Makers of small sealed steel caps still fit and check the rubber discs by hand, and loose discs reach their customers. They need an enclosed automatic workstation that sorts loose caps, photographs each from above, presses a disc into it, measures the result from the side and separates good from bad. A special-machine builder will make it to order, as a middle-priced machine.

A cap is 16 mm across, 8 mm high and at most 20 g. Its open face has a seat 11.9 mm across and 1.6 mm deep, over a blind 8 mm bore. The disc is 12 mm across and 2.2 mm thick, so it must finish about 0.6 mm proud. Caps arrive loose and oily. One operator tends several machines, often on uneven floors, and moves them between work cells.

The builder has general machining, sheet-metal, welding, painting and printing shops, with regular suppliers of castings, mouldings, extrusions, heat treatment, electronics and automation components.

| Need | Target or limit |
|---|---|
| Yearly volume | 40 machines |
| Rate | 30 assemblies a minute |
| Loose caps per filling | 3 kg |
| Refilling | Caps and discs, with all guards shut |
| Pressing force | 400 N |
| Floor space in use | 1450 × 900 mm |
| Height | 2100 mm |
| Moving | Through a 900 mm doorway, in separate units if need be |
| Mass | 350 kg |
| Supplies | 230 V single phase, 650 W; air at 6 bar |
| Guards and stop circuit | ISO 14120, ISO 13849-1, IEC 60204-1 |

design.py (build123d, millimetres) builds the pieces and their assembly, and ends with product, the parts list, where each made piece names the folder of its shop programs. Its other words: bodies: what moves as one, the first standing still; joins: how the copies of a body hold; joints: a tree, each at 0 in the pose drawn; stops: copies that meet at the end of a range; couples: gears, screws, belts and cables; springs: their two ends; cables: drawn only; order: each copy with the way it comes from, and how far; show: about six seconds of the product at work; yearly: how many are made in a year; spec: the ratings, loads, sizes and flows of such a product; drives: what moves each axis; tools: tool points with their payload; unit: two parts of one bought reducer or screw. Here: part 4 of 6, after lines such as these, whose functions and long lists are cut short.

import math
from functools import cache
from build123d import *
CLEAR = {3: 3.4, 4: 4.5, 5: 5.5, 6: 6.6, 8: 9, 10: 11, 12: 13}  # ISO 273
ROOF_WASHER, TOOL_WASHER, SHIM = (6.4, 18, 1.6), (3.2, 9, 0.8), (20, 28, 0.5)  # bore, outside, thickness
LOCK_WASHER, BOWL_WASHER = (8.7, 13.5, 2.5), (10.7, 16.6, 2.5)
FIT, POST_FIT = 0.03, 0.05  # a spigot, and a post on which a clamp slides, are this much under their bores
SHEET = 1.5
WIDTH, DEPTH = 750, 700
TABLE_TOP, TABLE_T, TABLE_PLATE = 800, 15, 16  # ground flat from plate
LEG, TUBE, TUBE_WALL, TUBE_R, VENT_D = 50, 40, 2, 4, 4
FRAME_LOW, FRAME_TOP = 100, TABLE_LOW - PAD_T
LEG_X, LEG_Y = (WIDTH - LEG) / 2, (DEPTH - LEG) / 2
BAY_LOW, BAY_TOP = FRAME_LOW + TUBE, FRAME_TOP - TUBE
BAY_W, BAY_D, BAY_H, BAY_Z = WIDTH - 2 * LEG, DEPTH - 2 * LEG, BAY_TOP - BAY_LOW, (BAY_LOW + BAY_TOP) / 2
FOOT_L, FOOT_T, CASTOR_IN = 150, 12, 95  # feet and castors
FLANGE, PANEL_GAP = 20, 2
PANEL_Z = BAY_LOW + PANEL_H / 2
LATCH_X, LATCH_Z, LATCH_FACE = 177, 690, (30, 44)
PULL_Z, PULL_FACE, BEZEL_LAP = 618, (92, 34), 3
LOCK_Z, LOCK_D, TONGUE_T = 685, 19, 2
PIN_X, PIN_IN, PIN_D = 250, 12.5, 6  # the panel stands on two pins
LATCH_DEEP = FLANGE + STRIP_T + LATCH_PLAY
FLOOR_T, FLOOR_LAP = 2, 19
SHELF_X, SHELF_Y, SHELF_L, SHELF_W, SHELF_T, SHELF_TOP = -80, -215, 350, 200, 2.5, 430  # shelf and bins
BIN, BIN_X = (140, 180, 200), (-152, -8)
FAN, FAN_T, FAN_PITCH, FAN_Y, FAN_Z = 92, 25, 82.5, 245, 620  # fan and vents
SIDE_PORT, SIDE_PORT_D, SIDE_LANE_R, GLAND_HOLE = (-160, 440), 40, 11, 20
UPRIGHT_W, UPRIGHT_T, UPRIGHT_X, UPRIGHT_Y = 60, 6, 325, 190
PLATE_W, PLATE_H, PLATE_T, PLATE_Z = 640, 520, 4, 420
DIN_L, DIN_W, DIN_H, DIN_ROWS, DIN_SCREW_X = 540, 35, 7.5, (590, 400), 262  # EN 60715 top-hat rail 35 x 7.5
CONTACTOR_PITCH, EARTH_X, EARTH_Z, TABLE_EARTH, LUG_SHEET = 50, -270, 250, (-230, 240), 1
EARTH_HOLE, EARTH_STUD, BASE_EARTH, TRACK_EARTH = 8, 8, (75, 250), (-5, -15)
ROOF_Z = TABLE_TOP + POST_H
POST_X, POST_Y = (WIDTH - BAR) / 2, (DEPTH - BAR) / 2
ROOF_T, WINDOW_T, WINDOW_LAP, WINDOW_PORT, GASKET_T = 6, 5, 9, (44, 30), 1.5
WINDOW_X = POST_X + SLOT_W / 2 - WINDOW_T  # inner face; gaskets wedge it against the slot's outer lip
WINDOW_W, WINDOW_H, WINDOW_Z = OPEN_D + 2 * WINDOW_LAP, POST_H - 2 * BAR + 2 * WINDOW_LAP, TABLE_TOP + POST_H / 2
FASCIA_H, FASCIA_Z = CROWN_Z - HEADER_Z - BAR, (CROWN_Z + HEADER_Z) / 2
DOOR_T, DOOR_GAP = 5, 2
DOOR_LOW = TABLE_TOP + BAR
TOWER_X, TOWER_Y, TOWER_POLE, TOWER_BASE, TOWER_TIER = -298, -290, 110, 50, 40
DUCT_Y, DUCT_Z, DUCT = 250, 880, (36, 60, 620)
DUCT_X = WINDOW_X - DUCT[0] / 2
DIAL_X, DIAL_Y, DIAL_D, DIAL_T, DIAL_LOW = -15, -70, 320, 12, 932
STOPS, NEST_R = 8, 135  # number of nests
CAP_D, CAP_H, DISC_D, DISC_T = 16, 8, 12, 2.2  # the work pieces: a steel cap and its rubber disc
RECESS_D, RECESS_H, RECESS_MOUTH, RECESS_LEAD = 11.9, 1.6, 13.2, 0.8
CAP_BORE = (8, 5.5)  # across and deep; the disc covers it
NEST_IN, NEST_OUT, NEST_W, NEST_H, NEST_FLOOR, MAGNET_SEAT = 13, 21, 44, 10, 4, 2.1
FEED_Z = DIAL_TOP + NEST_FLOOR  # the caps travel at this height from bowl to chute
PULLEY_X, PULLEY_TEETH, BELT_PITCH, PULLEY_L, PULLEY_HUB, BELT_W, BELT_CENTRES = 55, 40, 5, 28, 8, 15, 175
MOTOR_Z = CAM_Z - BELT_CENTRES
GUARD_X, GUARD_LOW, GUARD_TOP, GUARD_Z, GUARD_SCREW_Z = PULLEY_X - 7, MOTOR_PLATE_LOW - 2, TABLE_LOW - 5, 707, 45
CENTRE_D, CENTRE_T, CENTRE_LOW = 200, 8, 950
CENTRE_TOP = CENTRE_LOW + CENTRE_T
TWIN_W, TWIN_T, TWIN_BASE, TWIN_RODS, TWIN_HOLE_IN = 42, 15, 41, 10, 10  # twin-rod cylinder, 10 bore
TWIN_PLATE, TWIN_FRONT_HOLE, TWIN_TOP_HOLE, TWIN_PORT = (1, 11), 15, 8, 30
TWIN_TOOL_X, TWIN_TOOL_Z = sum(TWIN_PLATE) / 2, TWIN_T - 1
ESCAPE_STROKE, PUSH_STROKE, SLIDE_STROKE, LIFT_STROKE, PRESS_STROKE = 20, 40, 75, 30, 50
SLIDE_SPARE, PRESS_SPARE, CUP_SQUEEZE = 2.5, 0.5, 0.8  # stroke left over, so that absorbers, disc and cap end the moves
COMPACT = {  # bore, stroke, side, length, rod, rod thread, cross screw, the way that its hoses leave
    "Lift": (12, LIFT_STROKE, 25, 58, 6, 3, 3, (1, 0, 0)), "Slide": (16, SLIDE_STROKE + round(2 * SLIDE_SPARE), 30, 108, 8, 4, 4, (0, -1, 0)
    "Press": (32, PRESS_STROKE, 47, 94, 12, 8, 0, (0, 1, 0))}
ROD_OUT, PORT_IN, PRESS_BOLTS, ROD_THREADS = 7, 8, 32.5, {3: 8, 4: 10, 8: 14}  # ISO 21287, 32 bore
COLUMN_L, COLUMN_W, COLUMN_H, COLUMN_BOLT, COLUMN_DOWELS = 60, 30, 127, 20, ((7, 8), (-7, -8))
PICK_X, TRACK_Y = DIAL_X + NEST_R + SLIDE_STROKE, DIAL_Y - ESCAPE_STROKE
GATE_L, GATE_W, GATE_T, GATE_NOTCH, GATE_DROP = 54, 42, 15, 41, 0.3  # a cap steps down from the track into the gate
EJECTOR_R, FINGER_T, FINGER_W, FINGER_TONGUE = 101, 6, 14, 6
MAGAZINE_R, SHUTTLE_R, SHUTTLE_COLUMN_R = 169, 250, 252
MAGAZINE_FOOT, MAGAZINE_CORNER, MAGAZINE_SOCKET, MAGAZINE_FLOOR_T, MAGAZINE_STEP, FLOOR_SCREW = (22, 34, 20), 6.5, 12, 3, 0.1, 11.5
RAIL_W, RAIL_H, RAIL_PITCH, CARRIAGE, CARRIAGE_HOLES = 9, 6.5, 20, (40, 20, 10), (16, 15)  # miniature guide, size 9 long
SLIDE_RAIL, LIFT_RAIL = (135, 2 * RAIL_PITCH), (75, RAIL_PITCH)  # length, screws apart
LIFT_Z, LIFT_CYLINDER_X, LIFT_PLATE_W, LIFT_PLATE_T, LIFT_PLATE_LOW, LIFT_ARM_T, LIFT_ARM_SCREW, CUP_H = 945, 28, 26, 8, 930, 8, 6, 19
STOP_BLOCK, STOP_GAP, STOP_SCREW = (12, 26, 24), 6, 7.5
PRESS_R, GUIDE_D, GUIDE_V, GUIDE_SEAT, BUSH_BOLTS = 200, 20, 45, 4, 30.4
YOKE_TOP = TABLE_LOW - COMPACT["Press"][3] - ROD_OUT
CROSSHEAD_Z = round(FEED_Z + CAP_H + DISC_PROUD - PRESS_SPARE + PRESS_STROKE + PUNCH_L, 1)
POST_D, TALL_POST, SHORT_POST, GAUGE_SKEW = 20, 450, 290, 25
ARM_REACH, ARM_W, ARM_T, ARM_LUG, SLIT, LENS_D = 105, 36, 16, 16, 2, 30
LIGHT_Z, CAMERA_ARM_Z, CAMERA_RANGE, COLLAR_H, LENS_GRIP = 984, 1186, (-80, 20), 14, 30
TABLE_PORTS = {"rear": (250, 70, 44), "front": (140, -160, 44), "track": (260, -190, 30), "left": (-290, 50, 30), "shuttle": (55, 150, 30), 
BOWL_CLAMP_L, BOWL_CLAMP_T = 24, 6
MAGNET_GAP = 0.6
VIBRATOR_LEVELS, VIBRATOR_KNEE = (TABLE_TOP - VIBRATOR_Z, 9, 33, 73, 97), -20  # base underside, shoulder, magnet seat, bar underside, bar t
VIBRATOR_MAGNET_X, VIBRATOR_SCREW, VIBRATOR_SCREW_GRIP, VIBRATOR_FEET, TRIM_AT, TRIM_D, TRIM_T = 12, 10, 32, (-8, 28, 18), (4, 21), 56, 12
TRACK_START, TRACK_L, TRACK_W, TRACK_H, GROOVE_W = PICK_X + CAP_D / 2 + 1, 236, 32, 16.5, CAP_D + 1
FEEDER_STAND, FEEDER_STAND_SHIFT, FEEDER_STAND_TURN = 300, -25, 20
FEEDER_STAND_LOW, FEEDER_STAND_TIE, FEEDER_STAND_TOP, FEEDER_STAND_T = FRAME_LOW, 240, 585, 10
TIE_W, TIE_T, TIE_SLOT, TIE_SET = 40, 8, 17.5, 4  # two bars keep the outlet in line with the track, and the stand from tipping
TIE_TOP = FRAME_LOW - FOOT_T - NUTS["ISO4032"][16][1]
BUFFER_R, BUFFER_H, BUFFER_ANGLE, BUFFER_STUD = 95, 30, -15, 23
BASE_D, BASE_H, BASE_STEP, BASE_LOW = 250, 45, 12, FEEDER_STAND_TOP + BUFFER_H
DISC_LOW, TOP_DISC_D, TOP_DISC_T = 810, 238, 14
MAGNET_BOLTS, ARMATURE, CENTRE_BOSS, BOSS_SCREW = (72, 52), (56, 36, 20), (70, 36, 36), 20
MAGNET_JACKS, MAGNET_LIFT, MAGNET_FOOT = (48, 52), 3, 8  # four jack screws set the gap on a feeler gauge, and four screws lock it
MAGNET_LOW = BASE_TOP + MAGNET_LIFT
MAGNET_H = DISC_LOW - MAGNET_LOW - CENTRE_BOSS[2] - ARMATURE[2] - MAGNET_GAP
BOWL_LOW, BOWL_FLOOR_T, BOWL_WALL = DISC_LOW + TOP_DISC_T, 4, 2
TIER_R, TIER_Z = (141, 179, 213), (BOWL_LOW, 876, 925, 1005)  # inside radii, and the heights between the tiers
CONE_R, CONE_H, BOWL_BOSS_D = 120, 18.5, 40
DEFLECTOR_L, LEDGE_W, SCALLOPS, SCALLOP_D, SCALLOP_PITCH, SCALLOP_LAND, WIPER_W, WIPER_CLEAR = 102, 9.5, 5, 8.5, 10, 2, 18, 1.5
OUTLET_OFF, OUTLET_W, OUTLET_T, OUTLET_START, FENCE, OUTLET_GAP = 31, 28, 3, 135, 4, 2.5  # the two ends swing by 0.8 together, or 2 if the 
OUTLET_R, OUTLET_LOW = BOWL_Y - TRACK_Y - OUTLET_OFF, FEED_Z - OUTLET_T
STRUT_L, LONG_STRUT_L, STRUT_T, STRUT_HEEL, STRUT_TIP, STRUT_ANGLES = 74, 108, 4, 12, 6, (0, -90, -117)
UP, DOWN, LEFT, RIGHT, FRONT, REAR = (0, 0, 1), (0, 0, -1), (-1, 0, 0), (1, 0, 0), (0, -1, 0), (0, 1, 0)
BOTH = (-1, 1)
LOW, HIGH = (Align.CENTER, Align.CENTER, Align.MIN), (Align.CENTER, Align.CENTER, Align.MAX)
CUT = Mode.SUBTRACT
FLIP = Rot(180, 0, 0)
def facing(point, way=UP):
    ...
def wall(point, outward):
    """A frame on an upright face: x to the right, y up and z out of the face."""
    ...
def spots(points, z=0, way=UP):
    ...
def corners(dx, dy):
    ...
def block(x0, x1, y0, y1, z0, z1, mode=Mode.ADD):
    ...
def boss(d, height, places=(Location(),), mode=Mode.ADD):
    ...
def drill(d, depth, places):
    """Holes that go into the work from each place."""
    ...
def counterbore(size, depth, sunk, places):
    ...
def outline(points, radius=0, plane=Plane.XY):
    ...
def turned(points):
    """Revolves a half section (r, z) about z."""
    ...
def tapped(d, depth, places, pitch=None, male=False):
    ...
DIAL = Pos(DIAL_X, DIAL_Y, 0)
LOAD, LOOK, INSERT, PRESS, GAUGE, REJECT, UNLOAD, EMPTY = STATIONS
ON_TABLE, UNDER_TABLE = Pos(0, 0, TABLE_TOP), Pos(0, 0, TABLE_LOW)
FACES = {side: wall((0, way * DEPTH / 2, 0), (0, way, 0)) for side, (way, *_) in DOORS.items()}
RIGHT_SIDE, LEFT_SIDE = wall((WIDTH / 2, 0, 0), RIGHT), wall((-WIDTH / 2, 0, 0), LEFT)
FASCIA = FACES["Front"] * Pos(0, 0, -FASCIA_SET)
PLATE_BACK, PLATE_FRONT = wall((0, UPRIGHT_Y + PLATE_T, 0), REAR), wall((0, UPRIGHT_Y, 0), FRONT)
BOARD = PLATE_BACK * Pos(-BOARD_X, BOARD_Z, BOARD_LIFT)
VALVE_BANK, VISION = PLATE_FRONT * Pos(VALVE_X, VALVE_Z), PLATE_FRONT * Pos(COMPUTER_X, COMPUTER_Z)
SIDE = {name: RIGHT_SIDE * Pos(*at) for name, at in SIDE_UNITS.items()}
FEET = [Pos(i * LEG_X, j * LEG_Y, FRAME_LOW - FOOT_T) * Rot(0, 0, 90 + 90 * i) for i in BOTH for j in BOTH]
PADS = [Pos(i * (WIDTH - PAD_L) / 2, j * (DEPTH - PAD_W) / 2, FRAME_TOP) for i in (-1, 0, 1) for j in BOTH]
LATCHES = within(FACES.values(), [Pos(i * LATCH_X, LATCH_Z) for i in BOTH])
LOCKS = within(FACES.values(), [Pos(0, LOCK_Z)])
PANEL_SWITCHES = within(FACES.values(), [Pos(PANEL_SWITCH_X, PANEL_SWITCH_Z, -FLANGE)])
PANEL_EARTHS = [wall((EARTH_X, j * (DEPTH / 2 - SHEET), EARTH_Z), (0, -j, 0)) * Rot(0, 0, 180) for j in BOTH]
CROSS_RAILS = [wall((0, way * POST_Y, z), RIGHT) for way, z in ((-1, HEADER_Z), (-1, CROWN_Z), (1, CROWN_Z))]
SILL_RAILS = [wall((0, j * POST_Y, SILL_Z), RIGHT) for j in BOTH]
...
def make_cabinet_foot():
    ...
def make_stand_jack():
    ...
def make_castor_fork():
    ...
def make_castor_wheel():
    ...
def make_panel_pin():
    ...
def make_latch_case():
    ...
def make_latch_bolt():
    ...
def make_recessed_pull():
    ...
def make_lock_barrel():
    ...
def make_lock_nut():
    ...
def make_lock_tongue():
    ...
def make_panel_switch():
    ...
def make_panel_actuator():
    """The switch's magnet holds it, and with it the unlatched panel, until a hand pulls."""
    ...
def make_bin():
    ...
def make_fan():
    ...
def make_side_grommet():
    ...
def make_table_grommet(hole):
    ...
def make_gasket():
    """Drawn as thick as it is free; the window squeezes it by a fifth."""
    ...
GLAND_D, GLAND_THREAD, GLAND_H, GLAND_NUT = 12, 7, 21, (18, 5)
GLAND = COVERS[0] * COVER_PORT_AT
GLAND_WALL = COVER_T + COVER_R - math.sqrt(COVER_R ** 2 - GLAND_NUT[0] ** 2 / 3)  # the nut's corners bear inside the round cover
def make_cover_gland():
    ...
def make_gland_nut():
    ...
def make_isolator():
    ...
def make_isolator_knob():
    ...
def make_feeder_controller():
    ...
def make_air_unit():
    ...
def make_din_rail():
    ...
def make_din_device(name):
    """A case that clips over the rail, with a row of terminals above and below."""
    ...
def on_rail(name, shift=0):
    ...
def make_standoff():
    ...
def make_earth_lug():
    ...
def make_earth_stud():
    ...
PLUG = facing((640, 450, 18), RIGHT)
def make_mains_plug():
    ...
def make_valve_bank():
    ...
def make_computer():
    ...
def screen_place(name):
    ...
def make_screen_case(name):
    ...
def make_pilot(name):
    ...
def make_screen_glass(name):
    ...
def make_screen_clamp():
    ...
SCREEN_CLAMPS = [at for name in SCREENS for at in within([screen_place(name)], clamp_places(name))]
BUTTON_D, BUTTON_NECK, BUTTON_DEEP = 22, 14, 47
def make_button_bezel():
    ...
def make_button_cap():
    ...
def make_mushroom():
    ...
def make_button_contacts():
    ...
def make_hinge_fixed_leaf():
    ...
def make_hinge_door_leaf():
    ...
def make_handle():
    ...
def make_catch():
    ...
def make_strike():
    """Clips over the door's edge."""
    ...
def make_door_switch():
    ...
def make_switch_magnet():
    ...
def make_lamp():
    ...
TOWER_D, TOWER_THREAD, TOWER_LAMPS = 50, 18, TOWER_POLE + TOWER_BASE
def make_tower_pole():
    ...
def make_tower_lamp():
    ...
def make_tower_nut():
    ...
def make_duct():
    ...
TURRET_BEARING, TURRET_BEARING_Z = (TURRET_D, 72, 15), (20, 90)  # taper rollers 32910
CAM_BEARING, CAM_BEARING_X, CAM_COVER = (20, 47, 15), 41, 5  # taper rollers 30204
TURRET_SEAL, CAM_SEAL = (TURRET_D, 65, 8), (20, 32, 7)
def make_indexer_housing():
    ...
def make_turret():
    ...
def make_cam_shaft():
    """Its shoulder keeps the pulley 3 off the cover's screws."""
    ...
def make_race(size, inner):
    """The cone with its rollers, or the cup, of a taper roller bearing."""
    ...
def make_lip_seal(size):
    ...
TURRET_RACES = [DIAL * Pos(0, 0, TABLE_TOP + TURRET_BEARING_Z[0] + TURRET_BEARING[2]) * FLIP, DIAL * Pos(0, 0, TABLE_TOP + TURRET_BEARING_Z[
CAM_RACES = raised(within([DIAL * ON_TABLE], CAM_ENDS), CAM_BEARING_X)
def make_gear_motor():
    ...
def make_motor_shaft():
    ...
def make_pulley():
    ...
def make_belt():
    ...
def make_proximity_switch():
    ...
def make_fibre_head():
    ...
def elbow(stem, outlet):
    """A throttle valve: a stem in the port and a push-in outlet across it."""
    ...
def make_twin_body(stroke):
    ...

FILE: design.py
@cache
def make_twin_rods(stroke):
    ends = [facing((6 - TWIN_BASE - stroke, i * TWIN_RODS, TWIN_T / 2), RIGHT) for i in BOTH]
    with BuildPart() as rods:
        block(*TWIN_PLATE, 1 - TWIN_W / 2, TWIN_W / 2 - 1, 1, TWIN_TOOL_Z)
        boss(6, TWIN_BASE + stroke - 5, ends)
        boss(9.9, 10, ends)
        drill(4, TWIN_PLATE[1] - TWIN_PLATE[0], FINGER_HOLES)
        drill(3, TWIN_TOOL_Z - 1, spots(TOOL_HOLES, TWIN_TOOL_Z))
    return rods.part


def compact_ports(name):
    _, _, side, length, *_, outlet = COMPACT[name]
    return [facing(Vector(side / 2 + 9, 0, z) + 12 * Vector(outlet), outlet) for z in (PORT_IN, length - PORT_IN)]


@cache
def make_compact_body(name):
    bore, _, side, length, rod, _, cross, _ = COMPACT[name]
    with BuildPart() as body:
        with BuildSketch():
            RectangleRounded(side, side, 2)
            with Locations((-side / 2, 0)):
                Rectangle(6, 4, mode=CUT)  # groove of the reed switches
        extrude(amount=length)
        for port in compact_ports(name):
            elbow(facing((side / 2, 0, port.position.Z), RIGHT), port)
        boss(bore, length - 2 * PORT_IN, spots([(0, 0)], PORT_IN), CUT)
        drill(rod + 0.1, PORT_IN, spots([(0, 0)], length))
        if cross:
            drill(CLEAR[cross], side, cross_holes(name))
        else:
            drill(6, 16, spots(corners(PRESS_BOLTS, PRESS_BOLTS), 0, DOWN))
    return body.part


@cache
def make_compact_rod(name):
    bore, stroke, _, length, rod, thread, *_ = COMPACT[name]
    with BuildPart() as piston:
        boss(bore - 0.1, length - 2 * PORT_IN - stroke, spots([(0, 0)], PORT_IN))
        boss(rod, length + ROD_OUT - PORT_IN, spots([(0, 0)], PORT_IN))
        drill(thread, ROD_THREADS[thread], spots([(0, 0)], length + ROD_OUT))
    return piston.part


def rail_section(play):
    half = [(RAIL_W / 2, 0), (RAIL_W / 2, 3), (RAIL_W / 2 - 1, 3.8), (RAIL_W / 2 - 1, 4.4), (RAIL_W / 2, 5.2), (RAIL_W / 2, RAIL_H + play)]
    return outline([(y + play, z) for y, z in half] + [(-y - play, z) for y, z in half[::-1]], plane=Plane.YZ)


@cache
def make_guide_rail(rail):
    with BuildPart() as guide:
        extrude(rail_section(0), amount=rail[0] / 2, both=True)
        with Locations((0, 0, RAIL_H)), GridLocations(RAIL_PITCH, 0, rail[0] // RAIL_PITCH + 1, 1):
            CounterBoreHole(1.75, 3, RAIL_H - 3)
    return guide.part


@cache
def make_carriage():
    long, wide, high = CARRIAGE
    with BuildPart() as carriage:
        block(-0.37 * long, 0.37 * long, -wide / 2, wide / 2, 2, high)
        block(-long / 2, long / 2, 0.3 - wide / 2, wide / 2 - 0.3, 2, high - 0.4)
        extrude(rail_section(0.05), amount=long / 2, both=True, mode=CUT)
        drill(3, 3.5, spots(corners(*CARRIAGE_HOLES), high))
    return carriage.part


ABSORBER_TAIL = 16


@cache
def make_absorber():
    with BuildPart() as absorber:
        boss(8, STOP_BLOCK[0] + STOP_GAP + ABSORBER_TAIL, spots([(0, 0)], -STOP_BLOCK[0] - STOP_GAP))
        chamfer(absorber.edges().filter_by(GeomType.CIRCLE), 0.8)
        block(-0.6, 0.6, -4, 4, ABSORBER_TAIL - 2, ABSORBER_TAIL, CUT)
    return absorber.part


CUP_D, CUP_NECK, CUP_BARB = 10, 9, LIFT_ARM_T + 8


@cache
def make_cup_stem():
    with BuildPart() as stem:
        turned([(1, -CUP_NECK - 4), (2, -CUP_NECK - 4), (2, -CUP_NECK), (4.5, -CUP_NECK), (4.5, 0), (2.5, 0), (2.5, LIFT_ARM_T), (1.8, LIFT_ARM_T), (1.8, CUP_BARB), (1, CUP_BARB)])
    return stem.part


@cache
def make_suction_cup():
    """Seals on the cap's seat: 3.8 N at 0.6 bar of vacuum, for a cap of 0.1 N."""
    r = CUP_D / 2
    with BuildPart() as cup:
        turned([(1, 2 - CUP_H), (r - 0.5, -CUP_H), (r, -CUP_H), (r, 0.6 - CUP_H), (3.5, 3.5 - CUP_H), (3.5, -CUP_NECK), (2, -CUP_NECK), (2, -CUP_NECK - 4), (1, -CUP_NECK - 4)])
    return cup.part


@cache
def make_ball_bush():
    with BuildPart() as bush:
        with BuildSketch():
            RectangleRounded(42, 42, 6)
        extrude(amount=8)
        boss(32, 80)
        boss(GUIDE_D + 2 * FIT, 80, mode=CUT)
        counterbore(5, 8, 5, spots(corners(BUSH_BOLTS, BUSH_BOLTS), 8))
    return bush.part


# ================================================================ bought: optics
CAMERA_SIDE, CAMERA_L, C_MOUNT, LENS_L, RING_D, RING_H = 29, 42, 25.4, 90, 70, 18  # C-mount, 1-32 UN


@cache
def make_camera():
    with BuildPart() as camera:
        Box(CAMERA_SIDE, CAMERA_SIDE, CAMERA_L, align=LOW)
        fillet(camera.edges().filter_by(Axis.Z), 2)
        block(-7, 7, -7, 7, CAMERA_L, CAMERA_L + 10)  # angled plug
        boss(C_MOUNT, 10, mode=CUT)
    return camera.part


@cache
def make_lens():
    r = LENS_D / 2 - FIT / 2
    with BuildPart() as lens:
        turned([(0, 4), (C_MOUNT / 2, 4), (C_MOUNT / 2, 0), (r, 0), (r, 26 - LENS_L), (r - 1, 25 - LENS_L), (r - 1, -LENS_L), (r - 3, -LENS_L), (r - 5, 4 - LENS_L), (0, 3 - LENS_L)])
        boss(LENS_D + 6, 6, [Pos(0, 0, -LENS_GRIP + 11 * k) for k in range(3)])  # focus and iris rings
    return lens.part


@cache
def make_ring_light():
    with BuildPart() as light:
        turned([(12, ARM_T), (LENS_D / 2 - FIT / 2, ARM_T), (LENS_D / 2 - FIT / 2, 0), (RING_D / 2, 0), (RING_D / 2, -RING_H / 2), (12, -RING_H / 2)])
    return light.part


@cache
def make_diffuser():
    with BuildPart() as diffuser:
        turned([(12, -RING_H / 2), (RING_D / 2, -RING_H / 2), (RING_D / 2, -RING_H), (RING_D / 2 - 3, -RING_H), (12, -RING_H / 2 - 2)])
    return diffuser.part


@cache
def make_collar():
    with BuildPart() as collar:
        boss(32, COLLAR_H)
        boss(POST_D, COLLAR_H, mode=CUT)
        drill(6, 16, [facing((-16, 0, COLLAR_H / 2), LEFT)])
    return collar.part


# ================================================================ bought: feeder parts
BOWL_BUFFER = (40, BUFFER_H, 8, BUFFER_STUD)  # across, high, thread, stud


@cache
def make_buffer(size):
    d, high, thread, stud = size
    with BuildPart() as buffer:
        boss(d, high)
        boss(thread, high + stud)
        drill(thread, thread, [FLIP])
    return buffer.part


def e_core(long, wide, high, z):
    """The two windows of an E core, which hold the coil."""
    for i in BOTH:
        block(i * long / 6, i * long / 3, -wide / 2, wide / 2, z + high / 3, z + high, CUT)


@cache
def make_bowl_magnet():
    with BuildPart() as magnet:
        Box(MAGNET_BOLTS[0] + 12, MAGNET_BOLTS[1] + 12, MAGNET_FOOT, align=LOW)
        Box(*ARMATURE[:2], MAGNET_H, align=LOW)
        e_core(*ARMATURE[:2], MAGNET_H, 0)
        drill(CLEAR[6], MAGNET_FOOT, spots(corners(*MAGNET_BOLTS), MAGNET_FOOT))
        drill(6, MAGNET_FOOT, spots(corners(*MAGNET_JACKS), MAGNET_FOOT))
    return magnet.part


@cache
def make_bowl_coil():
    with BuildPart() as coil:
        with BuildSketch(Plane.XY.offset(MAGNET_H / 3)):
            RectangleRounded(2 * ARMATURE[0] / 3, ARMATURE[1] + 20, 6)
            Rectangle(ARMATURE[0] / 3, ARMATURE[1], mode=CUT)
        extrude(amount=0.6 * MAGNET_H)
    return coil.part


@cache
def make_bowl_armature():
    with BuildPart() as armature:
        Box(*ARMATURE, align=HIGH)
        drill(6, 15, spots(BOSS_HOLES))
    return armature.part


TRACK_MAGNET = (38, 30, 30)


@cache
def make_track_magnet():
    long, wide, high = TRACK_MAGNET
    with BuildPart() as magnet:
        Box(*TRACK_MAGNET, align=LOW)
        block(-long / 3, long / 3, -wide / 2 - 8, wide / 2 + 8, high / 3, high - 2)  # potted coil
        drill(4, 10, spots([(i * VIBRATOR_SCREW, 0) for i in BOTH], 0, DOWN))
    return magnet.part


TRACK_ARMATURE_T = VIBRATOR_LEVELS[3] - VIBRATOR_LEVELS[2] - TRACK_MAGNET[2] - MAGNET_GAP


@cache
def make_track_armature():
    with BuildPart() as armature:
        Box(*TRACK_MAGNET[:2], TRACK_ARMATURE_T, align=HIGH)
        drill(4, 8, spots([(i * VIBRATOR_SCREW, 0) for i in BOTH]))
    return armature.part


JET = OUTLET_CENTRE * facing((*JET_AT, 0), DOWN)


@cache
def make_air_jet():
    with BuildPart() as jet:
        boss(5, OUTLET_T - 0.2, [FLIP])
        hexagon(8, 14)
        drill(1.5, 17, spots([(0, 0)], 14))
    return jet.part


FEEDER_PLUG, FEEDER_PLUG_L = Pos(592, 5, 515), 26
THROTTLES, THROTTLE_L = [facing(at, RIGHT) * Rot(0, 0, turn) for at, turn in (((600, -10, 465), 110), ((640, -10, 465), -20))], 24


@cache
def make_feeder_plug():
    """Hangs in the magnet's cable, so that the feeder can be moved away."""
    with BuildPart() as plug:
        turned([(0, 0), (7, 0), (7, 14), (4.5, FEEDER_PLUG_L), (0, FEEDER_PLUG_L)])
    return plug.part


@cache
def make_feeder_socket():
    with BuildPart() as socket:
        turned([(0, 0), (7, 0), (7, -6), (9, -6), (9, 6), (7, 6), (7, 14), (4.5, FEEDER_PLUG_L), (0, FEEDER_PLUG_L)])
    return socket.part


@cache
def make_throttle():
    with BuildPart() as valve:
        boss(11, THROTTLE_L)
        boss(8, 20, [facing((0, 0, THROTTLE_L / 2), REAR)])
        boss(11, 5, [facing((0, 16, THROTTLE_L / 2), REAR)])  # its knob
    return valve.part


@cache
def make_cap():
    with BuildPart() as cap:
        boss(CAP_D, CAP_H)
        chamfer(cap.edges().filter_by(GeomType.CIRCLE), 0.4)
        drill(RECESS_D, RECESS_H, spots([(0, 0)], CAP_H))
        drill(*CAP_BORE, spots([(0, 0)], CAP_H))
        with Locations((0, 0, CAP_H)):
            Cone(RECESS_D / 2, RECESS_MOUTH / 2, RECESS_LEAD, align=HIGH, mode=CUT)
    return cap.part


@cache
def make_sealing_disc():
    with BuildPart() as disc:
        boss(DISC_D, DISC_T)
    return disc.part


QUEUE, FILLED_NESTS = 8, NESTS[1:5]
CAPS = raised(FILLED_NESTS, NEST_FLOOR) + [Pos(PICK_X, TRACK_Y, FEED_Z - GATE_DROP)] + [Pos(TRACK_START + (k + 0.55) * (CAP_D + 0.2), TRACK_Y, FEED_Z) for k in range(QUEUE)]

RAIL_LEVELS = (FRAME_LOW + TUBE / 2, FRAME_TOP - TUBE / 2)
STAND_RAIL_LEVELS = (FEEDER_STAND_TIE, FEEDER_STAND_TOP - FEEDER_STAND_T - TUBE / 2)
DOOR_PLACES = [FACES[side] * Pos(0, DOOR_LOW, -DOOR_T / 2) * Rot(0, 90 - 90 * hand, 0) for side, hand in LEAVES_OF_DOORS]
STRUTS = [BOWL * Rot(0, 0, a) * wall((TIER_R[2] + BOWL_WALL, 0, OUTLET_LOW), FRONT) for a in STRUT_ANGLES]
TIE_PLACES = level([leg for leg, _ in TIES], TIE_TOP - TIE_T)
GROMMETS = {hole: spots([(x, y) for x, y, d in TABLE_PORTS.values() if d == hole], TABLE_TOP) for *_, hole in TABLE_PORTS.values()}
SMALL_PORT, MIDDLE_PORT, LARGE_PORT = sorted(GROMMETS)

if __name__ == "__main__":
    assembly = Compound(children=[
        # cabinet
        *[Pos(x, y, (FRAME_LOW + FRAME_TOP) / 2) * Rot(0, 0, 180 * (x > 0)) * make_cabinet_leg() for x, y in corners(2 * LEG_X, 2 * LEG_Y)],  # Cabinet leg
        *[Pos(0, j * (DEPTH - TUBE) / 2, z) * Rot(0, 0, -90 * j) * Rot(90, 0, 0) * make_cabinet_cross_rail() for z in RAIL_LEVELS for j in BOTH],  # Cabinet cross rail
        *[Pos(i * (WIDTH - TUBE) / 2, 0, z) * Rot(0, 0, 90 + 90 * i) * Rot(90, 0, 0) * make_cabinet_side_rail() for z in RAIL_LEVELS for i in BOTH],  # Cabinet side rail
        *[at * make_foot_plate() for at in FEET],  # Foot plate
        *[at * make_cabinet_foot() for at in level(FEET, 0)],  # Cabinet foot
        *[at * make_castor_fork() for at in CASTORS],  # Castor fork
        *[at * make_castor_wheel() for at in CASTORS],  # Castor wheel
        *[at * make_table_pad() for at in PADS],  # Table pad
        Pos(0, 0, BAY_LOW) * make_cabinet_floor(),  # Cabinet floor-1
        *[PLATE_FRONT * Pos(0, PLATE_Z, UPRIGHT_T / 2) * Rot(0, 90 - 90 * i, 0) * Pos(UPRIGHT_X, 0) * make_upright() for i in BOTH],  # Upright
        *[at * Pos(0, BAY_TOP, -FLANGE) * make_stop_strip() for at in FACES.values()],  # Stop strip
        *[Pos(x, y, BAY_LOW) * make_panel_pin() for x, y in corners(2 * PIN_X, DEPTH - 2 * PIN_IN)],  # Panel pin
        LEFT_SIDE * Pos(0, BAY_Z) * make_left_skin(),  # Left skin-1
        RIGHT_SIDE * Pos(0, BAY_Z) * make_right_skin(),  # Right skin-1
        *[at * Pos(0, PANEL_Z) * make_access_panel() for at in FACES.values()],  # Access panel
        *[at * make_latch_case() for at in LATCHES],  # Latch case
        *[at * make_latch_bolt() for at in LATCHES],  # Latch bolt
        *[at * Pos(0, PULL_Z - LATCH_Z) * make_recessed_pull() for at in LATCHES],  # Recessed pull
        *[at * make_lock_barrel() for at in LOCKS],  # Lock barrel
        *[at * make_lock_nut() for at in raised(LOCKS, -SHEET)],  # Lock nut
        *[at * make_lock_tongue() for at in LOCKS],  # Lock tongue
        *[at * make_panel_switch() for at in PANEL_SWITCHES],  # Panel switch
        *[at * make_panel_actuator() for at in raised(PANEL_SWITCHES, FLANGE - SHEET)],  # Panel actuator
        Pos(SHELF_X, SHELF_Y, BAY_LOW + FLOOR_T) * make_shelf(),  # Shelf-1
        *[Pos(x, SHELF_Y, SHELF_TOP) * make_bin() for x in BIN_X],  # Bin
        LEFT_SIDE * Pos(-FAN_Y, FAN_Z, -SHEET) * make_fan(),  # Fan-1
        RIGHT_SIDE * Pos(*SIDE_PORT) * make_side_grommet(),  # Side grommet-1
        SIDE["isolator"] * make_isolator(),  # Isolator-1
        SIDE["isolator"] * make_isolator_knob(),  # Isolator knob-1
        SIDE["feeder"] * make_feeder_controller(),  # Feeder controller-1
        SIDE["air"] * make_air_unit(),  # Air unit-1
        # switchgear
        PLATE_BACK * Pos(0, PLATE_Z) * make_mounting_plate(),  # Mounting plate-1
        *[PLATE_BACK * Pos(0, z) * make_din_rail() for z in DIN_ROWS],  # DIN rail
        on_rail("Breaker") * make_din_device("Breaker"),  # Breaker-1
        *[on_rail("Contactor", -k * CONTACTOR_PITCH) * make_din_device("Contactor") for k in range(2)],  # Contactor
        on_rail("Inverter") * make_din_device("Inverter"),  # Inverter-1

        on_rail("Power supply") * make_din_device("Power supply"),  # Power supply-1
        on_rail("Safety relay") * make_din_device("Safety relay"),  # Safety relay-1
        on_rail("PLC") * make_din_device("PLC"),  # PLC-1
        on_rail("Fibre amplifier") * make_din_device("Fibre amplifier"),  # Fibre amplifier-1
        on_rail("Terminal row") * make_din_device("Terminal row"),  # Terminal row-1
        *[at * make_standoff() for at in BOARD_FEET],  # Standoff
        BOARD * make_light_board(),  # Light board-1
        VALVE_BANK * make_valve_bank(),  # Valve bank-1
        VISION * make_computer(),  # Vision computer-1
        *[at * make_earth_lug() for at in EARTHS + raised(PANEL_EARTHS, LUG_SHEET)],  # Earth lug
        *[at * make_earth_stud() for at in PANEL_EARTHS],  # Earth stud
        PLUG * make_mains_plug(),  # Mains plug-1
        # table and enclosure
        ON_TABLE * make_table(),  # Table-1
        *[at * make_table_grommet(SMALL_PORT) for at in GROMMETS[SMALL_PORT]],  # Small grommet
        *[at * make_table_grommet(MIDDLE_PORT) for at in GROMMETS[MIDDLE_PORT]],  # Middle grommet
        *[at * make_table_grommet(LARGE_PORT) for at in GROMMETS[LARGE_PORT]],  # Large grommet
        *[Pos(x, y, TABLE_TOP) * make_post() for x, y in corners(2 * POST_X, 2 * POST_Y)],  # Post
        *[at * make_sill_rail() for at in SILL_RAILS],  # Sill rail
        *[at * make_cross_rail() for at in CROSS_RAILS],  # Cross rail
        *[at * make_side_rail() for at in SIDE_RAILS],  # Side rail
        wall((-WINDOW_X - WINDOW_T / 2, 0, WINDOW_Z), LEFT) * make_left_window(),  # Left window-1
        wall((WINDOW_X + WINDOW_T / 2, 0, WINDOW_Z), RIGHT) * make_right_window(),  # Right window-1
        *[at * make_gasket() for at in GASKETS],  # Gasket
        Pos(0, 0, ROOF_Z) * make_roof(),  # Roof-1
        *[at * make_washer(ROOF_WASHER) for at in raised(seats("Roof screw"), -ROOF_WASHER[2])],  # Roof washer
        FASCIA * Pos(0, FASCIA_Z) * make_fascia(),  # Fascia-1
        screen_place("Monitor") * make_screen_case("Monitor"),  # Monitor-1
        screen_place("Monitor") * make_screen_glass("Monitor"),  # Monitor glass-1
        screen_place("Monitor") * make_pilot("Monitor"),  # Monitor pilot-1
        screen_place("Touch panel") * make_screen_case("Touch panel"),  # Touch panel-1
        screen_place("Touch panel") * make_screen_glass("Touch panel"),  # Touch panel glass-1
        screen_place("Touch panel") * make_pilot("Touch panel"),  # Touch panel pilot-1
        *[at * make_screen_clamp() for at in SCREEN_CLAMPS],  # Screen clamp
        *[at * make_button_bezel() for at in BUTTONS],  # Button bezel
        *[at * make_button_cap() for at in BUTTONS[:2]],  # Green button
        BUTTONS[2] * make_button_cap(),  # Run button-1
        BUTTONS[3] * make_button_cap(),  # Red button-1
        *[at * make_button_contacts() for at in BUTTONS],  # Button contacts
        STOP_BUTTON * make_button_bezel(),  # Emergency stop bezel-1
        STOP_BUTTON * make_mushroom(),  # Emergency stop head-1
        STOP_BUTTON * make_button_contacts(),  # Emergency stop contacts-1
        *[at * make_front_door() for at in DOOR_PLACES[:2]],  # Front door
        *[at * make_rear_door() for at in DOOR_PLACES[2:]],  # Rear door
        *[at * make_hinge_fixed_leaf() for at in HINGES],  # Hinge post leaf
        *[at * make_hinge_door_leaf() for at in HINGES],  # Hinge door leaf
        *[at * make_handle() for at in HANDLES],  # Handle
        *[at * make_catch() for at in CATCHES],  # Catch
        *[at * make_strike() for at in CATCHES],  # Strike
        *[at * make_door_switch() for at in DOOR_SWITCHES],  # Door switch
        *[at * make_switch_magnet() for at in DOOR_SWITCHES],  # Switch magnet
        *[at * make_slot_nut() for at in SLOT_NUTS],  # Slot nut
        *[at * make_nut_bar() for at in NUT_BARS],  # Nut bar
        LAMP * make_lamp(),  # Work lamp-1
        TOWER * make_tower_pole(),  # Tower pole-1
        TOWER * Pos(0, 0, TOWER_LAMPS) * make_tower_lamp(),  # Tower green lamp-1
        TOWER * Pos(0, 0, TOWER_LAMPS + TOWER_TIER) * make_tower_lamp(),  # Tower amber lamp-1
        TOWER * Pos(0, 0, TOWER_LAMPS + 2 * TOWER_TIER) * make_tower_lamp(),  # Tower red lamp-1
        TOWER * Pos(0, 0, -ROOF_T) * make_tower_nut(),  # Tower nut-1
        Pos(DUCT_X, DUCT_Y, DUCT_Z) * make_duct(),  # Duct-1
        # dial and its drive
        DIAL * ON_TABLE * make_indexer_housing(),  # Indexer housing-1
        DIAL * ON_TABLE * make_turret(),  # Turret-1
        CAM_AXIS * make_cam_shaft(),  # Cam shaft-1
        *[at * make_race(TURRET_BEARING, False) for at in TURRET_RACES],  # Turret bearing cup
        *[at * make_race(TURRET_BEARING, True) for at in TURRET_RACES],  # Turret bearing cone
        *[at * make_race(CAM_BEARING, False) for at in CAM_RACES],  # Cam bearing cup
        *[at * make_race(CAM_BEARING, True) for at in CAM_RACES],  # Cam bearing cone
        TURRET_RACES[1] * Pos(0, 0, TURRET_BEARING[2] + 5) * make_lip_seal(TURRET_SEAL),  # Turret seal-1
        *[at * make_lip_seal(CAM_SEAL) for at in raised(CAM_RACES, CAM_BEARING[2] + 1)],  # Cam seal
        MOTOR * make_motor_plate(),  # Motor plate-1
        MOTOR * make_gear_motor(),  # Gear motor-1
        MOTOR * make_motor_shaft(),  # Motor shaft-1
        *[at * make_key() for at in KEYS],  # Key
        *[at * make_pulley() for at in PULLEYS],  # Pulley
        PULLEYS[1] * Pos(0, BELT_CENTRES / 2, (PULLEY_L - PULLEY_HUB) / 2) * make_belt(),  # Belt-1
        MOTOR * Pos(0, GUARD_Z - MOTOR_Z) * make_belt_guard(),  # Belt guard-1
        FLAG * make_cam_flag(),  # Cam flag-1
        PROX * make_switch_post(),  # Switch post-1
        *[at * make_proximity_switch() for at in PROXES],  # Proximity switch
        DIAL * Pos(0, 0, DIAL_LOW) * make_dial(),  # Dial-1
        *[at * make_nest() for at in NESTS],  # Nest
        DIAL * Pos(0, 0, CENTRE_LOW) * make_centre_plate(),  # Centre plate-1
        *[at * make_twin_body(PUSH_STROKE) for at in (*EJECTORS, SHUTTLE)],  # Pusher cylinder
        *[at * make_twin_rods(PUSH_STROKE) for at in (*EJECTORS, SHUTTLE)],  # Pusher rods
        *[at * wall((EJECTOR_R + TWIN_PLATE[1], 0, CENTRE_TOP + TWIN_W / 2), RIGHT) * make_ejector_finger() for at in (REJECT, UNLOAD)],  # Ejector finger
        *[at * make_sensor_arm() for at in SENSOR_ARMS],  # Sensor arm
        *[at * make_fibre_head() for at in FIBRES],  # Fibre head
        *[at * make_cap() for at in CAPS],  # Cap
        CAPS[3] * Pos(0, 0, CAP_H - RECESS_H) * make_sealing_disc(),  # Sealing disc-1
        # escapement, shuttle and transfer
        *[at * make_column() for at in COLUMNS],  # Column
        ESCAPEMENT * make_twin_body(ESCAPE_STROKE),  # Escapement cylinder-1
        ESCAPEMENT * make_twin_rods(ESCAPE_STROKE),  # Escapement rods-1
        ESCAPEMENT * Pos(0, 0, TWIN_TOOL_Z) * make_escapement_gate(),  # Escapement gate-1
        COLUMNS[1] * Pos(0, 0, COLUMN_H) * make_shuttle_bed(),  # Shuttle bed-1
        SHUTTLE * Pos(0, 0, TWIN_TOOL_Z) * make_shuttle(),  # Shuttle-1
        MAGAZINE * make_magazine_block(),  # Magazine block-1
        MAGAZINE_FLOOR * make_magazine_floor(),  # Magazine floor-1
        MAGAZINE_FLOOR * make_magazine_foot(),  # Magazine foot-1
        MAGAZINE_FLOOR * Pos(0, 0, MAGAZINE_FOOT[2] - MAGAZINE_SOCKET) * make_magazine_tube(),  # Magazine tube-1
        INSERT * Pos(MAGAZINE_R, 0, ROOF_Z + ROOF_T / 2) * make_magazine_collar(),  # Magazine collar-1
        STAND_ORIGIN * make_transfer_stand(),  # Transfer stand-1
        SLIDE_RAIL_AT * make_guide_rail(SLIDE_RAIL),  # Slide rail-1
        CARRIAGES[0] * make_carriage(),  # Slide carriage-1
        CYLINDERS["Slide"] * make_compact_body("Slide"),  # Slide cylinder-1
        CYLINDERS["Slide"] * Pos(0, 0, SLIDE_STROKE + SLIDE_SPARE) * make_compact_rod("Slide"),  # Slide rod-1
        SLIDE_ORIGIN * make_slide_plate(),  # Slide plate-1
        *[at * make_stop_block() for at in STOP_BLOCKS],  # Stop block
        *[at * make_absorber() for at in ABSORBERS],  # Shock absorber
        LIFT_RAIL_AT * make_guide_rail(LIFT_RAIL),  # Lift rail-1
        CARRIAGES[1] * make_carriage(),  # Lift carriage-1
        CYLINDERS["Lift"] * make_compact_body("Lift"),  # Lift cylinder-1
        CYLINDERS["Lift"] * Pos(0, 0, LIFT_STROKE) * make_compact_rod("Lift"),  # Lift rod-1
        LIFT_ORIGIN * make_lift_plate(),  # Lift plate-1
        ARM_ORIGIN * make_lift_arm(),  # Lift arm-1
        CUP * make_cup_stem(),  # Cup stem-1
        CUP * make_suction_cup(),  # Suction cup-1
        # press, cameras and chutes
        CYLINDERS["Press"] * make_compact_body("Press"),  # Press cylinder-1
        CYLINDERS["Press"] * make_compact_rod("Press"),  # Press rod-1
        *[at * ON_TABLE * make_ball_bush() for at in GUIDES],  # Ball bush
        *[at * make_guide_rod() for at in raised(GUIDES, YOKE_TOP - GUIDE_SEAT)],  # Guide rod
        RAM * Pos(0, 0, YOKE_TOP) * make_yoke(),  # Yoke-1
        RAM * Pos(0, 0, CROSSHEAD_Z) * make_crosshead(),  # Crosshead-1
        PRESS * Pos(NEST_R, 0, CROSSHEAD_Z) * make_punch(),  # Punch-1
        INSERT * Pos(NEST_R, 0, CROSSHEAD_Z) * make_setter(),  # Setter-1
        PRESS * Pos(NEST_R, 0, TABLE_TOP) * make_washer(SHIM),  # Anvil shim-1
        PRESS * Pos(NEST_R, 0, TABLE_TOP + SHIM[2]) * make_anvil(),  # Anvil-1
        TALL * ON_TABLE * make_tall_post(),  # Tall post-1
        SHORT * ON_TABLE * make_short_post(),  # Short post-1
        *[at * make_clamp_arm() for at in ARMS],  # Clamp arm
        HOLDER * make_lens_holder(),  # Lens holder-1
        *[at * make_collar() for at in COLLARS],  # Collar
        *[at * make_lens() for at in CAMERAS],  # Lens
        *[at * make_camera() for at in CAMERAS],  # Camera
        *[at * Pos(ARM_REACH, 0, 0) * make_ring_light() for at in ARMS[:2]],  # Ring light
        *[at * Pos(ARM_REACH, 0, 0) * make_diffuser() for at in ARMS[:2]],  # Diffuser
        *[at * make_chute() for at in CHUTES],  # Chute
        *[at * make_chute_tab() for at in CHUTES],  # Chute tab
        # linear feeder
        VIBRATOR * make_track_base(),  # Track base-1
        VIBRATOR * make_track_bar(),  # Track bar-1
        VIBRATOR * Pos(VIBRATOR_MAGNET_X, 0, VIBRATOR_LEVELS[2]) * make_track_magnet(),  # Track magnet-1
        VIBRATOR * Pos(VIBRATOR_MAGNET_X, 0, VIBRATOR_LEVELS[3]) * make_track_armature(),  # Track armature-1
        TRIM * make_trim_weight(),  # Trim weight-1
        TRACK * make_track(),  # Track-1
        TRACK * Pos(0, 0, TRACK_H) * make_track_cover(),  # Track cover-1
        *[at * make_leaf() for at in LEAVES],  # Leaf
        *[at * make_leaf_spacer() for at in SPACERS],  # Leaf spacer
        *[at * make_leaf_clamp() for at in CLAMPS],  # Leaf clamp
        # bowl feeder
        *[at * Pos(0, 0, (FEEDER_STAND_TOP - FEEDER_STAND_T - FEEDER_STAND_LOW) / 2) * Rot(0, 0, 90) * make_stand_leg() for at in FEEDER_LEGS],  # Stand leg
        *[FEEDER_FRAME * Rot(0, 0, 90 * k) * Pos((TUBE - FEEDER_STAND) / 2, 0, z) * Rot(90, 0, 0) * make_stand_rail() for z in STAND_RAIL_LEVELS for k in range(4)],  # Stand rail
        *[at * make_stand_foot() for at in FEEDER_FEET],  # Stand foot
        *[at * make_stand_jack() for at in level(FEEDER_LEGS, 0)],  # Stand jack
        TIE_PLACES[0] * make_front_tie(),  # Front tie-1
        TIE_PLACES[1] * make_rear_tie(),  # Rear tie-1
        FEEDER_FRAME * Pos(0, 0, FEEDER_STAND_TOP - FEEDER_STAND_T) * make_stand_top(),  # Stand top-1
        *[at * make_buffer(BOWL_BUFFER) for at in level(seats("Bowl buffer screw"), FEEDER_STAND_TOP)],  # Bowl buffer
        BOWL * Pos(0, 0, BASE_LOW) * make_feeder_base(),  # Feeder base-1
        *[at * make_spring_post() for at in SPRING_POSTS],  # Spring post
        *[at * make_bowl_leaf() for at in BOWL_LEAVES],  # Bowl leaf
        *[at * make_bowl_leaf_spacer() for at in BOWL_SPACERS],  # Bowl leaf spacer
        *[at * make_bowl_leaf_clamp() for at in BOWL_CLAMPS],  # Bowl leaf clamp
        BOWL * Pos(0, 0, MAGNET_LOW) * make_bowl_magnet(),  # Bowl magnet-1
        BOWL * Pos(0, 0, MAGNET_LOW) * make_bowl_coil(),  # Bowl coil-1
        BOWL * Pos(0, 0, DISC_LOW - CENTRE_BOSS[2]) * make_bowl_armature(),  # Bowl armature-1
        BOWL * Pos(0, 0, DISC_LOW) * make_centre_boss(),  # Centre boss-1
        BOWL * Pos(0, 0, DISC_LOW) * make_top_disc(),  # Top disc-1
        COVERS[0] * make_drive_cover(),  # Drive cover-1
        COVERS[1] * make_rear_drive_cover(),  # Rear drive cover-1
        GLAND * make_cover_gland(),  # Cover gland-1
        GLAND * Pos(0, 0, -GLAND_WALL) * make_gland_nut(),  # Gland nut-1
        BOWL * Pos(0, 0, BOWL_LOW) * make_bowl_floor(),  # Bowl floor-1
        BOWL * Pos(0, 0, BOWL_LOW + BOWL_FLOOR_T) * make_bowl_boss(),  # Bowl boss-1
        BOWL * Pos(0, 0, BOWL_LOW + BOWL_FLOOR_T + CONE_H) * FLIP * make_bowl_cone(),  # Bowl cone-1
        BOWL * Pos(0, 0, TIER_Z[0]) * make_lower_wall(),  # Lower wall-1
        BOWL * Pos(0, 0, TIER_Z[1]) * make_lower_step(),  # Lower step-1
        BOWL * Pos(0, 0, TIER_Z[1]) * make_middle_wall(),  # Middle wall-1
        BOWL * Pos(0, 0, TIER_Z[2]) * make_upper_step(),  # Upper step-1
        BOWL * Pos(0, 0, TIER_Z[2]) * make_upper_wall(),  # Upper wall-1
        FLIGHTS[0] * make_lower_flight(),  # Lower flight-1
        FLIGHTS[1] * make_middle_flight(),  # Middle flight-1
        FLIGHTS[2] * make_upper_flight(),  # Upper flight-1
        OUTLET_CENTRE * make_outer_track(),  # Outer track-1
        OUTLET_CENTRE * Pos(0, 0, OUTLET_T) * make_inner_fence(),  # Inner fence-1
        OUTLET_CENTRE * Pos(0, 0, OUTLET_T) * make_outer_fence(),  # Outer fence-1
        *[at * make_deflector() for at in DEFLECTORS],  # Deflector
        BOWL * Rot(0, 0, FLIGHT_ENDS[2]) * Pos(0, 0, FEED_Z + CAP_H + WIPER_CLEAR) * make_wiper(),  # Wiper-1
        BOWL * Rot(0, 0, OUTLET_START) * Pos(0, 0, FEED_Z) * make_scallop_ledge(),  # Scallop ledge-1
        *[at * make_strut() for at in STRUTS[:2]],  # Strut
        STRUTS[2] * make_long_strut(),  # Long strut-1
        *[at * make_selector() for at in SELECTORS],  # Selector
        *[BOWL * Pos(0, 0, DISC_LOW) * at * make_rim_lug() for at in LUG_PLACES],  # Rim lug
        JET * make_air_jet(),  # Air jet-1
        FEEDER_PLUG * make_feeder_plug(),  # Feeder plug-1
        FEEDER_PLUG * FLIP * make_feeder_socket(),  # Feeder socket-1
        *[at * make_throttle() for at in THROTTLES],  # Throttle
        # screws, nuts, washers and pins
        *[at * make_washer(LOCK_WASHER) for at in LOCK_WASHERS],  # Lock washer
        *[at * make_washer(BOWL_WASHER) for at in raised(BOWL_CLAMPS, BOWL_CLAMP_T)],  # Bowl lock washer
        *[at * make_washer(TOOL_WASHER) for at in TOOL_WASHERS],  # Tool washer
        *fasteners("Foot nut"),  # Foot nut
        *fasteners("Tie nut"),  # Tie nut
        *fasteners("Plate screw"),  # Plate screw
        *fasteners("DIN rail screw"),  # DIN rail screw
        *fasteners("Earth screw"),  # Earth screw
        *fasteners("Earth nut"),  # Earth nut
        *fasteners("Tongue screw"),  # Tongue screw
        *fasteners("Panel switch screw"),  # Panel switch screw
        *fasteners("Board screw"),  # Board screw
        *fasteners("Valve screw"),  # Valve screw
        *fasteners("Computer screw"),  # Computer screw
        *fasteners("Fan screw"),  # Fan screw
        *fasteners("Side unit screw"),  # Side unit screw
        *fasteners("Table screw"),  # Table screw
        *fasteners("Sill screw"),  # Sill screw
        *fasteners("Rail end screw"),  # Rail end screw
        *fasteners("Roof screw"),  # Roof screw
        *fasteners("Fascia screw"),  # Fascia screw
        *fasteners("Lamp screw"),  # Lamp screw
        *fasteners("Post hinge screw"),  # Post hinge screw
        *fasteners("Door hinge screw"),  # Door hinge screw
        *fasteners("Handle screw"),  # Handle screw
        *fasteners("Handle nut"),  # Handle nut
        *fasteners("Catch screw"),  # Catch screw
        *fasteners("Door switch screw"),  # Door switch screw
        *fasteners("Station dowel"),  # Station dowel
        *fasteners("Indexer screw"),  # Indexer screw
        *fasteners("Post screw"),  # Post screw
        *fasteners("Column screw"),  # Column screw
        *fasteners("Switch post screw"),  # Switch post screw
        *fasteners("Proximity nut"),  # Proximity nut
        *fasteners("Motor plate screw"),  # Motor plate screw
        *fasteners("Motor screw"),  # Motor screw
        *fasteners("Guard screw"),  # Guard screw
        *fasteners("Pulley set screw"),  # Pulley set screw
        *fasteners("Flag set screw"),  # Flag set screw
        *fasteners("Dial screw"),  # Dial screw
        *fasteners("Dial dowel"),  # Dial dowel
        *fasteners("Nest screw"),  # Nest screw
        *fasteners("Nest dowel"),  # Nest dowel
        *fasteners("Nest magnet"),  # Nest magnet
        *fasteners("Centre screw"),  # Centre screw
        *fasteners("Centre dowel"),  # Centre dowel
        *fasteners("Ejector screw"),  # Ejector screw
        *fasteners("Finger screw"),  # Finger screw
        *fasteners("Sensor arm screw"),  # Sensor arm screw
        *fasteners("Twin cylinder screw"),  # Twin cylinder screw
        *fasteners("Gate screw"),  # Gate screw
        *fasteners("Gate magnet"),  # Gate magnet
        *fasteners("Bed screw"),  # Bed screw
        *fasteners("Shuttle screw"),  # Shuttle screw
        *fasteners("Magazine screw"),  # Magazine screw
        *fasteners("Magazine floor screw"),  # Magazine floor screw
        *fasteners("Guide rail screw"),  # Guide rail screw
        *fasteners("Carriage screw"),  # Carriage screw
        *fasteners("Slide cylinder screw"),  # Slide cylinder screw
        *fasteners("Lift cylinder screw"),  # Lift cylinder screw
        *fasteners("Slide rod screw"),  # Slide rod screw
        *fasteners("Lift arm screw"),  # Lift arm screw
        *fasteners("Stop block screw"),  # Stop block screw
        *fasteners("Absorber nut"),  # Absorber nut
        *fasteners("Press cylinder screw"),  # Press cylinder screw
        *fasteners("Bush screw"),  # Bush screw
        *fasteners("Ram screw"),  # Ram screw
        *fasteners("Punch screw"),  # Punch screw
        *fasteners("Pinch screw"),  # Pinch screw
        *fasteners("Collar set screw"),  # Collar set screw
        *fasteners("Chute screw"),  # Chute screw
        *fasteners("Leaf screw"),  # Leaf screw
        *fasteners("Bowl leaf screw"),  # Bowl leaf screw
        *fasteners("Track base screw"),  # Track base screw
        *fasteners("Track magnet screw"),  # Track magnet screw

        *fasteners("Track armature screw"),  # Track armature screw
        *fasteners("Trim screw"),  # Trim screw
        *fasteners("Track screw"),  # Track screw
        *fasteners("Track cover screw"),  # Track cover screw
        *fasteners("Bowl buffer screw"),  # Bowl buffer screw
        *fasteners("Base post screw"),  # Base post screw
        *fasteners("Disc post screw"),  # Disc post screw
        *fasteners("Bowl magnet screw"),  # Bowl magnet screw
        *fasteners("Magnet jack screw"),  # Magnet jack screw
        *fasteners("Bowl armature screw"),  # Bowl armature screw
        *fasteners("Cover screw"),  # Cover screw
        *fasteners("Centre bolt"),  # Centre bolt
        *fasteners("Rim screw"),  # Rim screw
    ])


# ================================================================ pieces
CREAM, GREY_BLUE, BOWL_BLUE, DARK_GREY = "#d5d3bd paint", "#66737f paint", "#14549e paint", "#46464a paint"
AMBER, BLACK, ANODISED, BLACK_ANODISED = "#a8440a clear", "black plastic", "aluminium", "#232326 anodised"
S235, DC01, ALUMINIUM, STAINLESS = "mild steel S235", "steel DC01", "aluminium 6061-T6", "stainless steel 304"


def made(material, finish, *names):
    return {name: {"folder": name.lower().replace(" ", "_"), "material": material, "finish": finish} for name in names}


def unit(bought, *parts):
    """The parts of one bought unit: name, material, finish, grams, and its threads if it has any."""
    return {name: {"bought": bought, "material": material, "finish": finish, "grams": grams, **({"threads": threads[0]} if threads else {})} for name, material, finish, grams, *threads in parts}


def stud(d, z0, z1, pitch=None):
    return tapped(d, z1 - z0, spots([(0, 0)], z1), pitch, male=True)


def twin_cylinder(name, stroke):
    return unit(f"twin-rod guided air cylinder, bore 10, stroke {stroke}, 86 N at 5.5 bar, with return stop screw, two throttle elbows and two reed switches 24 V",
                (f"{name} cylinder", "aluminium", ANODISED, 90 + stroke, tapped(4, 5.5, twin_edge_holes(stroke))),
                (f"{name} rods", "stainless steel", "chrome", 35 + stroke / 2, tapped(4, 10, FINGER_HOLES) + tapped(3, 13, spots(TOOL_HOLES, TWIN_TOOL_Z))))


def compact_cylinder(name, grams):
    bore, stroke, _, length, _, thread, cross, _ = COMPACT[name]
    holes = [] if cross else [tapped(6, 16, spots(corners(PRESS_BOLTS, PRESS_BOLTS), 0, DOWN))]
    kind, elbows = ("free-mount", "throttle elbows") if cross else ("ISO 21287 compact", "throttle elbows with pilot check valves")
    return unit(f"{kind} air cylinder, bore {bore}, stroke {stroke}, {0.55 * math.pi * bore ** 2 / 4:.0f} N at 5.5 bar, with two {elbows} and two reed switches 24 V",
                (f"{name} cylinder", "aluminium", ANODISED, grams, *holes),
                (f"{name} rod", "stainless steel", "chrome", grams / 4, tapped(thread, ROD_THREADS[thread], spots([(0, 0)], length + ROD_OUT))))


def ball_guide(name, rail):
    return unit(f"miniature ball guide, size 9, rail {rail[0]} long, 2.55 kN", (f"{name} rail", "stainless steel", "stainless steel", round(0.38 * rail[0])),
                (f"{name} carriage", "stainless steel", "stainless steel", 26, tapped(3, 3.5, spots(corners(*CARRIAGE_HOLES), CARRIAGE[2]))))


SIDE_THREADS = tapped(4, 9, spots(SIDE_HOLES, 0, DOWN))
BUTTON_THREAD, CONTACT_THREAD = stud(BUTTON_D, -BUTTON_NECK, 0, 1.5), tapped(BUTTON_D, BUTTON_NECK - SHEET, spots([(0, 0)], -SHEET), 1.5)
BRIGHT = ("Post hinge screw", "Door hinge screw", "Handle screw", "Trim screw", "Cover screw", "Rim screw", "Roof screw")
PIECES = {
    **made(S235, CREAM, "Cabinet leg", "Cabinet cross rail", "Cabinet side rail", "Foot plate", "Table pad", "Upright", "Stop strip"),
    **made(DC01, CREAM, "Cabinet floor", "Left skin", "Right skin", "Access panel", "Shelf", "Fascia", "Drive cover", "Rear drive cover"),
    **made(DC01, DARK_GREY, "Belt guard"),
    **made("galvanised steel DX51D", "zinc steel", "Mounting plate"),
    **made("FR4", "green plastic", "Light board"),
    **made(S235, "nickel", "Table", "Leaf clamp", "Bowl leaf clamp", "Track base", "Track bar", "Spring post", "Centre boss"),
    **made("aluminium 6063-T6", ANODISED, "Post", "Sill rail", "Cross rail", "Side rail"),
    **made("acrylic", AMBER, "Left window", "Right window", "Roof", "Front door", "Rear door"),
    **made("acrylic", "clear", "Magazine tube"),
    **made(ALUMINIUM, ANODISED, "Dial", "Centre plate", "Sensor arm", "Motor plate", "Switch post", "Yoke", "Clamp arm", "Lens holder", "Stop block", "Lift arm", "Lift plate", "Magazine foot", "Magazine collar"),
    **made(ALUMINIUM, BLACK_ANODISED, "Column", "Shuttle bed", "Magazine block", "Transfer stand", "Slide plate", "Crosshead"),
    **made(ALUMINIUM, DARK_GREY, "Top disc"),
    **made("stainless steel 303", "stainless steel", "Nest", "Ejector finger", "Escapement gate", "Track", "Tall post", "Short post", "Setter"),
    **made("hardened shaft steel", "chrome", "Guide rod"),
    **made("steel C45", "blackened steel", "Punch", "Anvil", "Trim weight", "Cam flag"),
    **made(STAINLESS, "stainless steel", "Shuttle", "Magazine floor", "Chute", "Chute tab", "Track cover", "Leaf spacer", "Bowl leaf spacer",
           "Outer track", "Inner fence", "Outer fence", "Strut", "Long strut", "Selector", "Rim lug"),
    **made("spring steel", "blackened steel", "Leaf", "Bowl leaf"),
    **made(S235, GREY_BLUE, "Stand leg", "Stand rail", "Stand foot", "Stand top", "Front tie", "Rear tie"),
    **made("cast iron", DARK_GREY, "Feeder base"),
    # The bowl's blue coat is polyurethane, on which the caps grip.
    **made(STAINLESS, BOWL_BLUE, "Bowl floor", "Bowl boss", "Bowl cone", "Lower wall", "Middle wall", "Upper wall", "Lower step", "Upper step", "Lower flight", "Middle flight", "Upper flight",
           "Deflector", "Wiper", "Scallop ledge"),
    **{name: {"bought": standard, **({"finish": "stainless steel"} if name in BRIGHT else {})} for name, (standard, _) in HARDWARE.items()},
    **unit("machine foot M16, 130 high, base 80", ("Cabinet foot", "steel", "zinc steel", 420, stud(16, 34, FOOT_STUD["cabinet"]))),
    **unit("machine foot M16, 200 high, base 80", ("Stand jack", "steel", "zinc steel", 530, stud(16, 34, FOOT_STUD["stand"]))),
    **unit("machine castor, wheel 62, stem M12, 120 kg", ("Castor fork", "steel", "zinc steel", 280, stud(12, 0, FOOT_T - 1)), ("Castor wheel", "PA6", BLACK, 80)),
    **unit("weld pin 6 x 5", ("Panel pin", "mild steel", CREAM, 1)),
    **unit("clip-in slide latch 30 x 44", ("Latch case", "PA6", BLACK, 14), ("Latch bolt", "PA6", BLACK, 4)),
    **unit("clip-in recessed pull 92 x 34", ("Recessed pull", "ABS", BLACK, 20)),
    **unit("panel lock, barrel 19, tongue 42", ("Lock barrel", "zinc", "chrome", 45, stud(LOCK_D, -LATCH_DEEP, 0, 1) + tapped(4, 8, spots([(0, 0)], -LATCH_DEEP, DOWN))), ("Lock nut", "steel", "zinc steel", 6, tapped(LOCK_D, 4, spots([(0, 0)]), 1)),
           ("Lock tongue", "steel", "zinc steel", 12)),
    **unit("coded safety switch with a magnetic latch of 18 N, two channels, 24 V", ("Panel switch", "PBT", "#4a3a36 plastic", 35)),
    **unit("coded actuator with a latch plate, for a safety switch, bonded on", ("Panel actuator", "PBT", "#4a3a36 plastic", 14)),
    **unit("parts bin 140 x 180 x 200", ("Bin", "PP", "blue plastic", 330)),
    **unit("fan 92 x 25, 24 V 3 W", ("Fan", "PBT", BLACK, 110, tapped(4, FAN_T, spots(corners(FAN_PITCH, FAN_PITCH))))),
    **unit("large washer ISO 7093, 6", ("Roof washer", "stainless steel", "stainless steel", 3)),
    **unit("large washer ISO 7093, 3", ("Tool washer", "stainless steel", "stainless steel", 0.4)),
    **unit("wedge-lock washer pair, 8", ("Lock washer", "steel", "zinc steel", 1.5)),
    **unit("wedge-lock washer pair, 10", ("Bowl lock washer", "steel", "zinc steel", 2.2)),
    **unit("shim ring DIN 988, 20 x 28, chosen on assembly", ("Anvil shim", "steel", "steel", 1)),
    **unit("wedge gasket for slot 6 and a 5 mm pane, 638 long", ("Gasket", "rubber EPDM", "black rubber", 16)),
    **{name: piece for size, hole in zip(("Small", "Middle", "Large"), sorted(GROMMETS))
       for name, piece in unit(f"rubber grommet for a {hole} hole in {TABLE_T} mm plate", (f"{size} grommet", "rubber EPDM", "black rubber", hole / 6)).items()},
    **unit("projection weld stud M4 x 8, head 9", ("Earth stud", "mild steel", "copper", 1, stud(4, LUG_SHEET, EARTH_STUD))),
    **unit("cable gland M12 x 1.5 with strain relief, cable 3.5 to 7 mm", ("Cover gland", "PA6", BLACK, 4, stud(GLAND_D, -GLAND_THREAD, 0, 1.5))),
    **unit("lock nut M12 x 1.5", ("Gland nut", "PA6", BLACK, 1, tapped(GLAND_D, GLAND_NUT[1], spots([(0, 0)]), 1.5))),
    **unit("in-line plug and socket, 3 poles, 230 V 5 A", ("Feeder plug", "PA6 V0", "grey plastic", 7), ("Feeder socket", "PA6 V0", "grey plastic", 9)),
    **unit("in-line air valve for 4 mm hose: one shuts the jet off, one throttles it", ("Throttle", "PBT", BLACK, 7)),
    **unit("cable entry grommet for a 40 hole, six gripping membranes", ("Side grommet", "TPE", BLACK, 6)),
    **unit("enclosed lockable isolator, 2 poles, 230 V 20 A, with two cord glands and an earth terminal", ("Isolator", "PC V0", "#c9a53a plastic", 220, SIDE_THREADS), ("Isolator knob", "PC V0", "red plastic", 12)),
    **unit("two-channel vibratory feeder controller, 230 V, 2 x 1.5 A, 40 to 400 Hz", ("Feeder controller", "aluminium", "black paint", 700, SIDE_THREADS)),
    **unit("air filter regulator G1/4, 0.5 to 9 bar, with gauge and pressure switch", ("Air unit", "aluminium", "grey paint", 320, SIDE_THREADS)),
    **unit("top-hat rail 35 x 7.5, 540 long", ("DIN rail", "steel", "zinc steel", 190)),
    **unit("leakage breaker, 2 poles, 230 V C10, 30 mA, for DIN rail", ("Breaker", "PA6 V0", "white plastic", 210)),
    **unit("contactor, 3 poles and mirror contact, 9 A, coil 24 V, for DIN rail", ("Contactor", "PA6 V0", "grey plastic", 480)),
    **unit("frequency inverter, 230 V, 200 W, 1.6 A, with two-channel safe torque off and brake relay, for DIN rail", ("Inverter", "PC-ABS V0", "dark grey plastic", 800)),
    **unit("power supply 230 V to 24 V, 150 W, 6.5 A, for DIN rail", ("Power supply", "aluminium", ANODISED, 620)),
    **unit("safety relay, two channels, 24 V, for DIN rail", ("Safety relay", "PA6 V0", "yellow plastic", 260)),
    **unit("PLC 24 V, 32 inputs, 24 transistor outputs 0.5 A, for DIN rail", ("PLC", "PC-ABS V0", "light grey plastic", 850)),
    **unit("fibre amplifier, four channels, 24 V, for DIN rail", ("Fibre amplifier", "PC", BLACK, 70)),
    **unit("row of 30 terminals, four of them with 2 A fuses and eight for earth, with end stops, for DIN rail", ("Terminal row", "PA6 V0", "grey plastic", 300)),
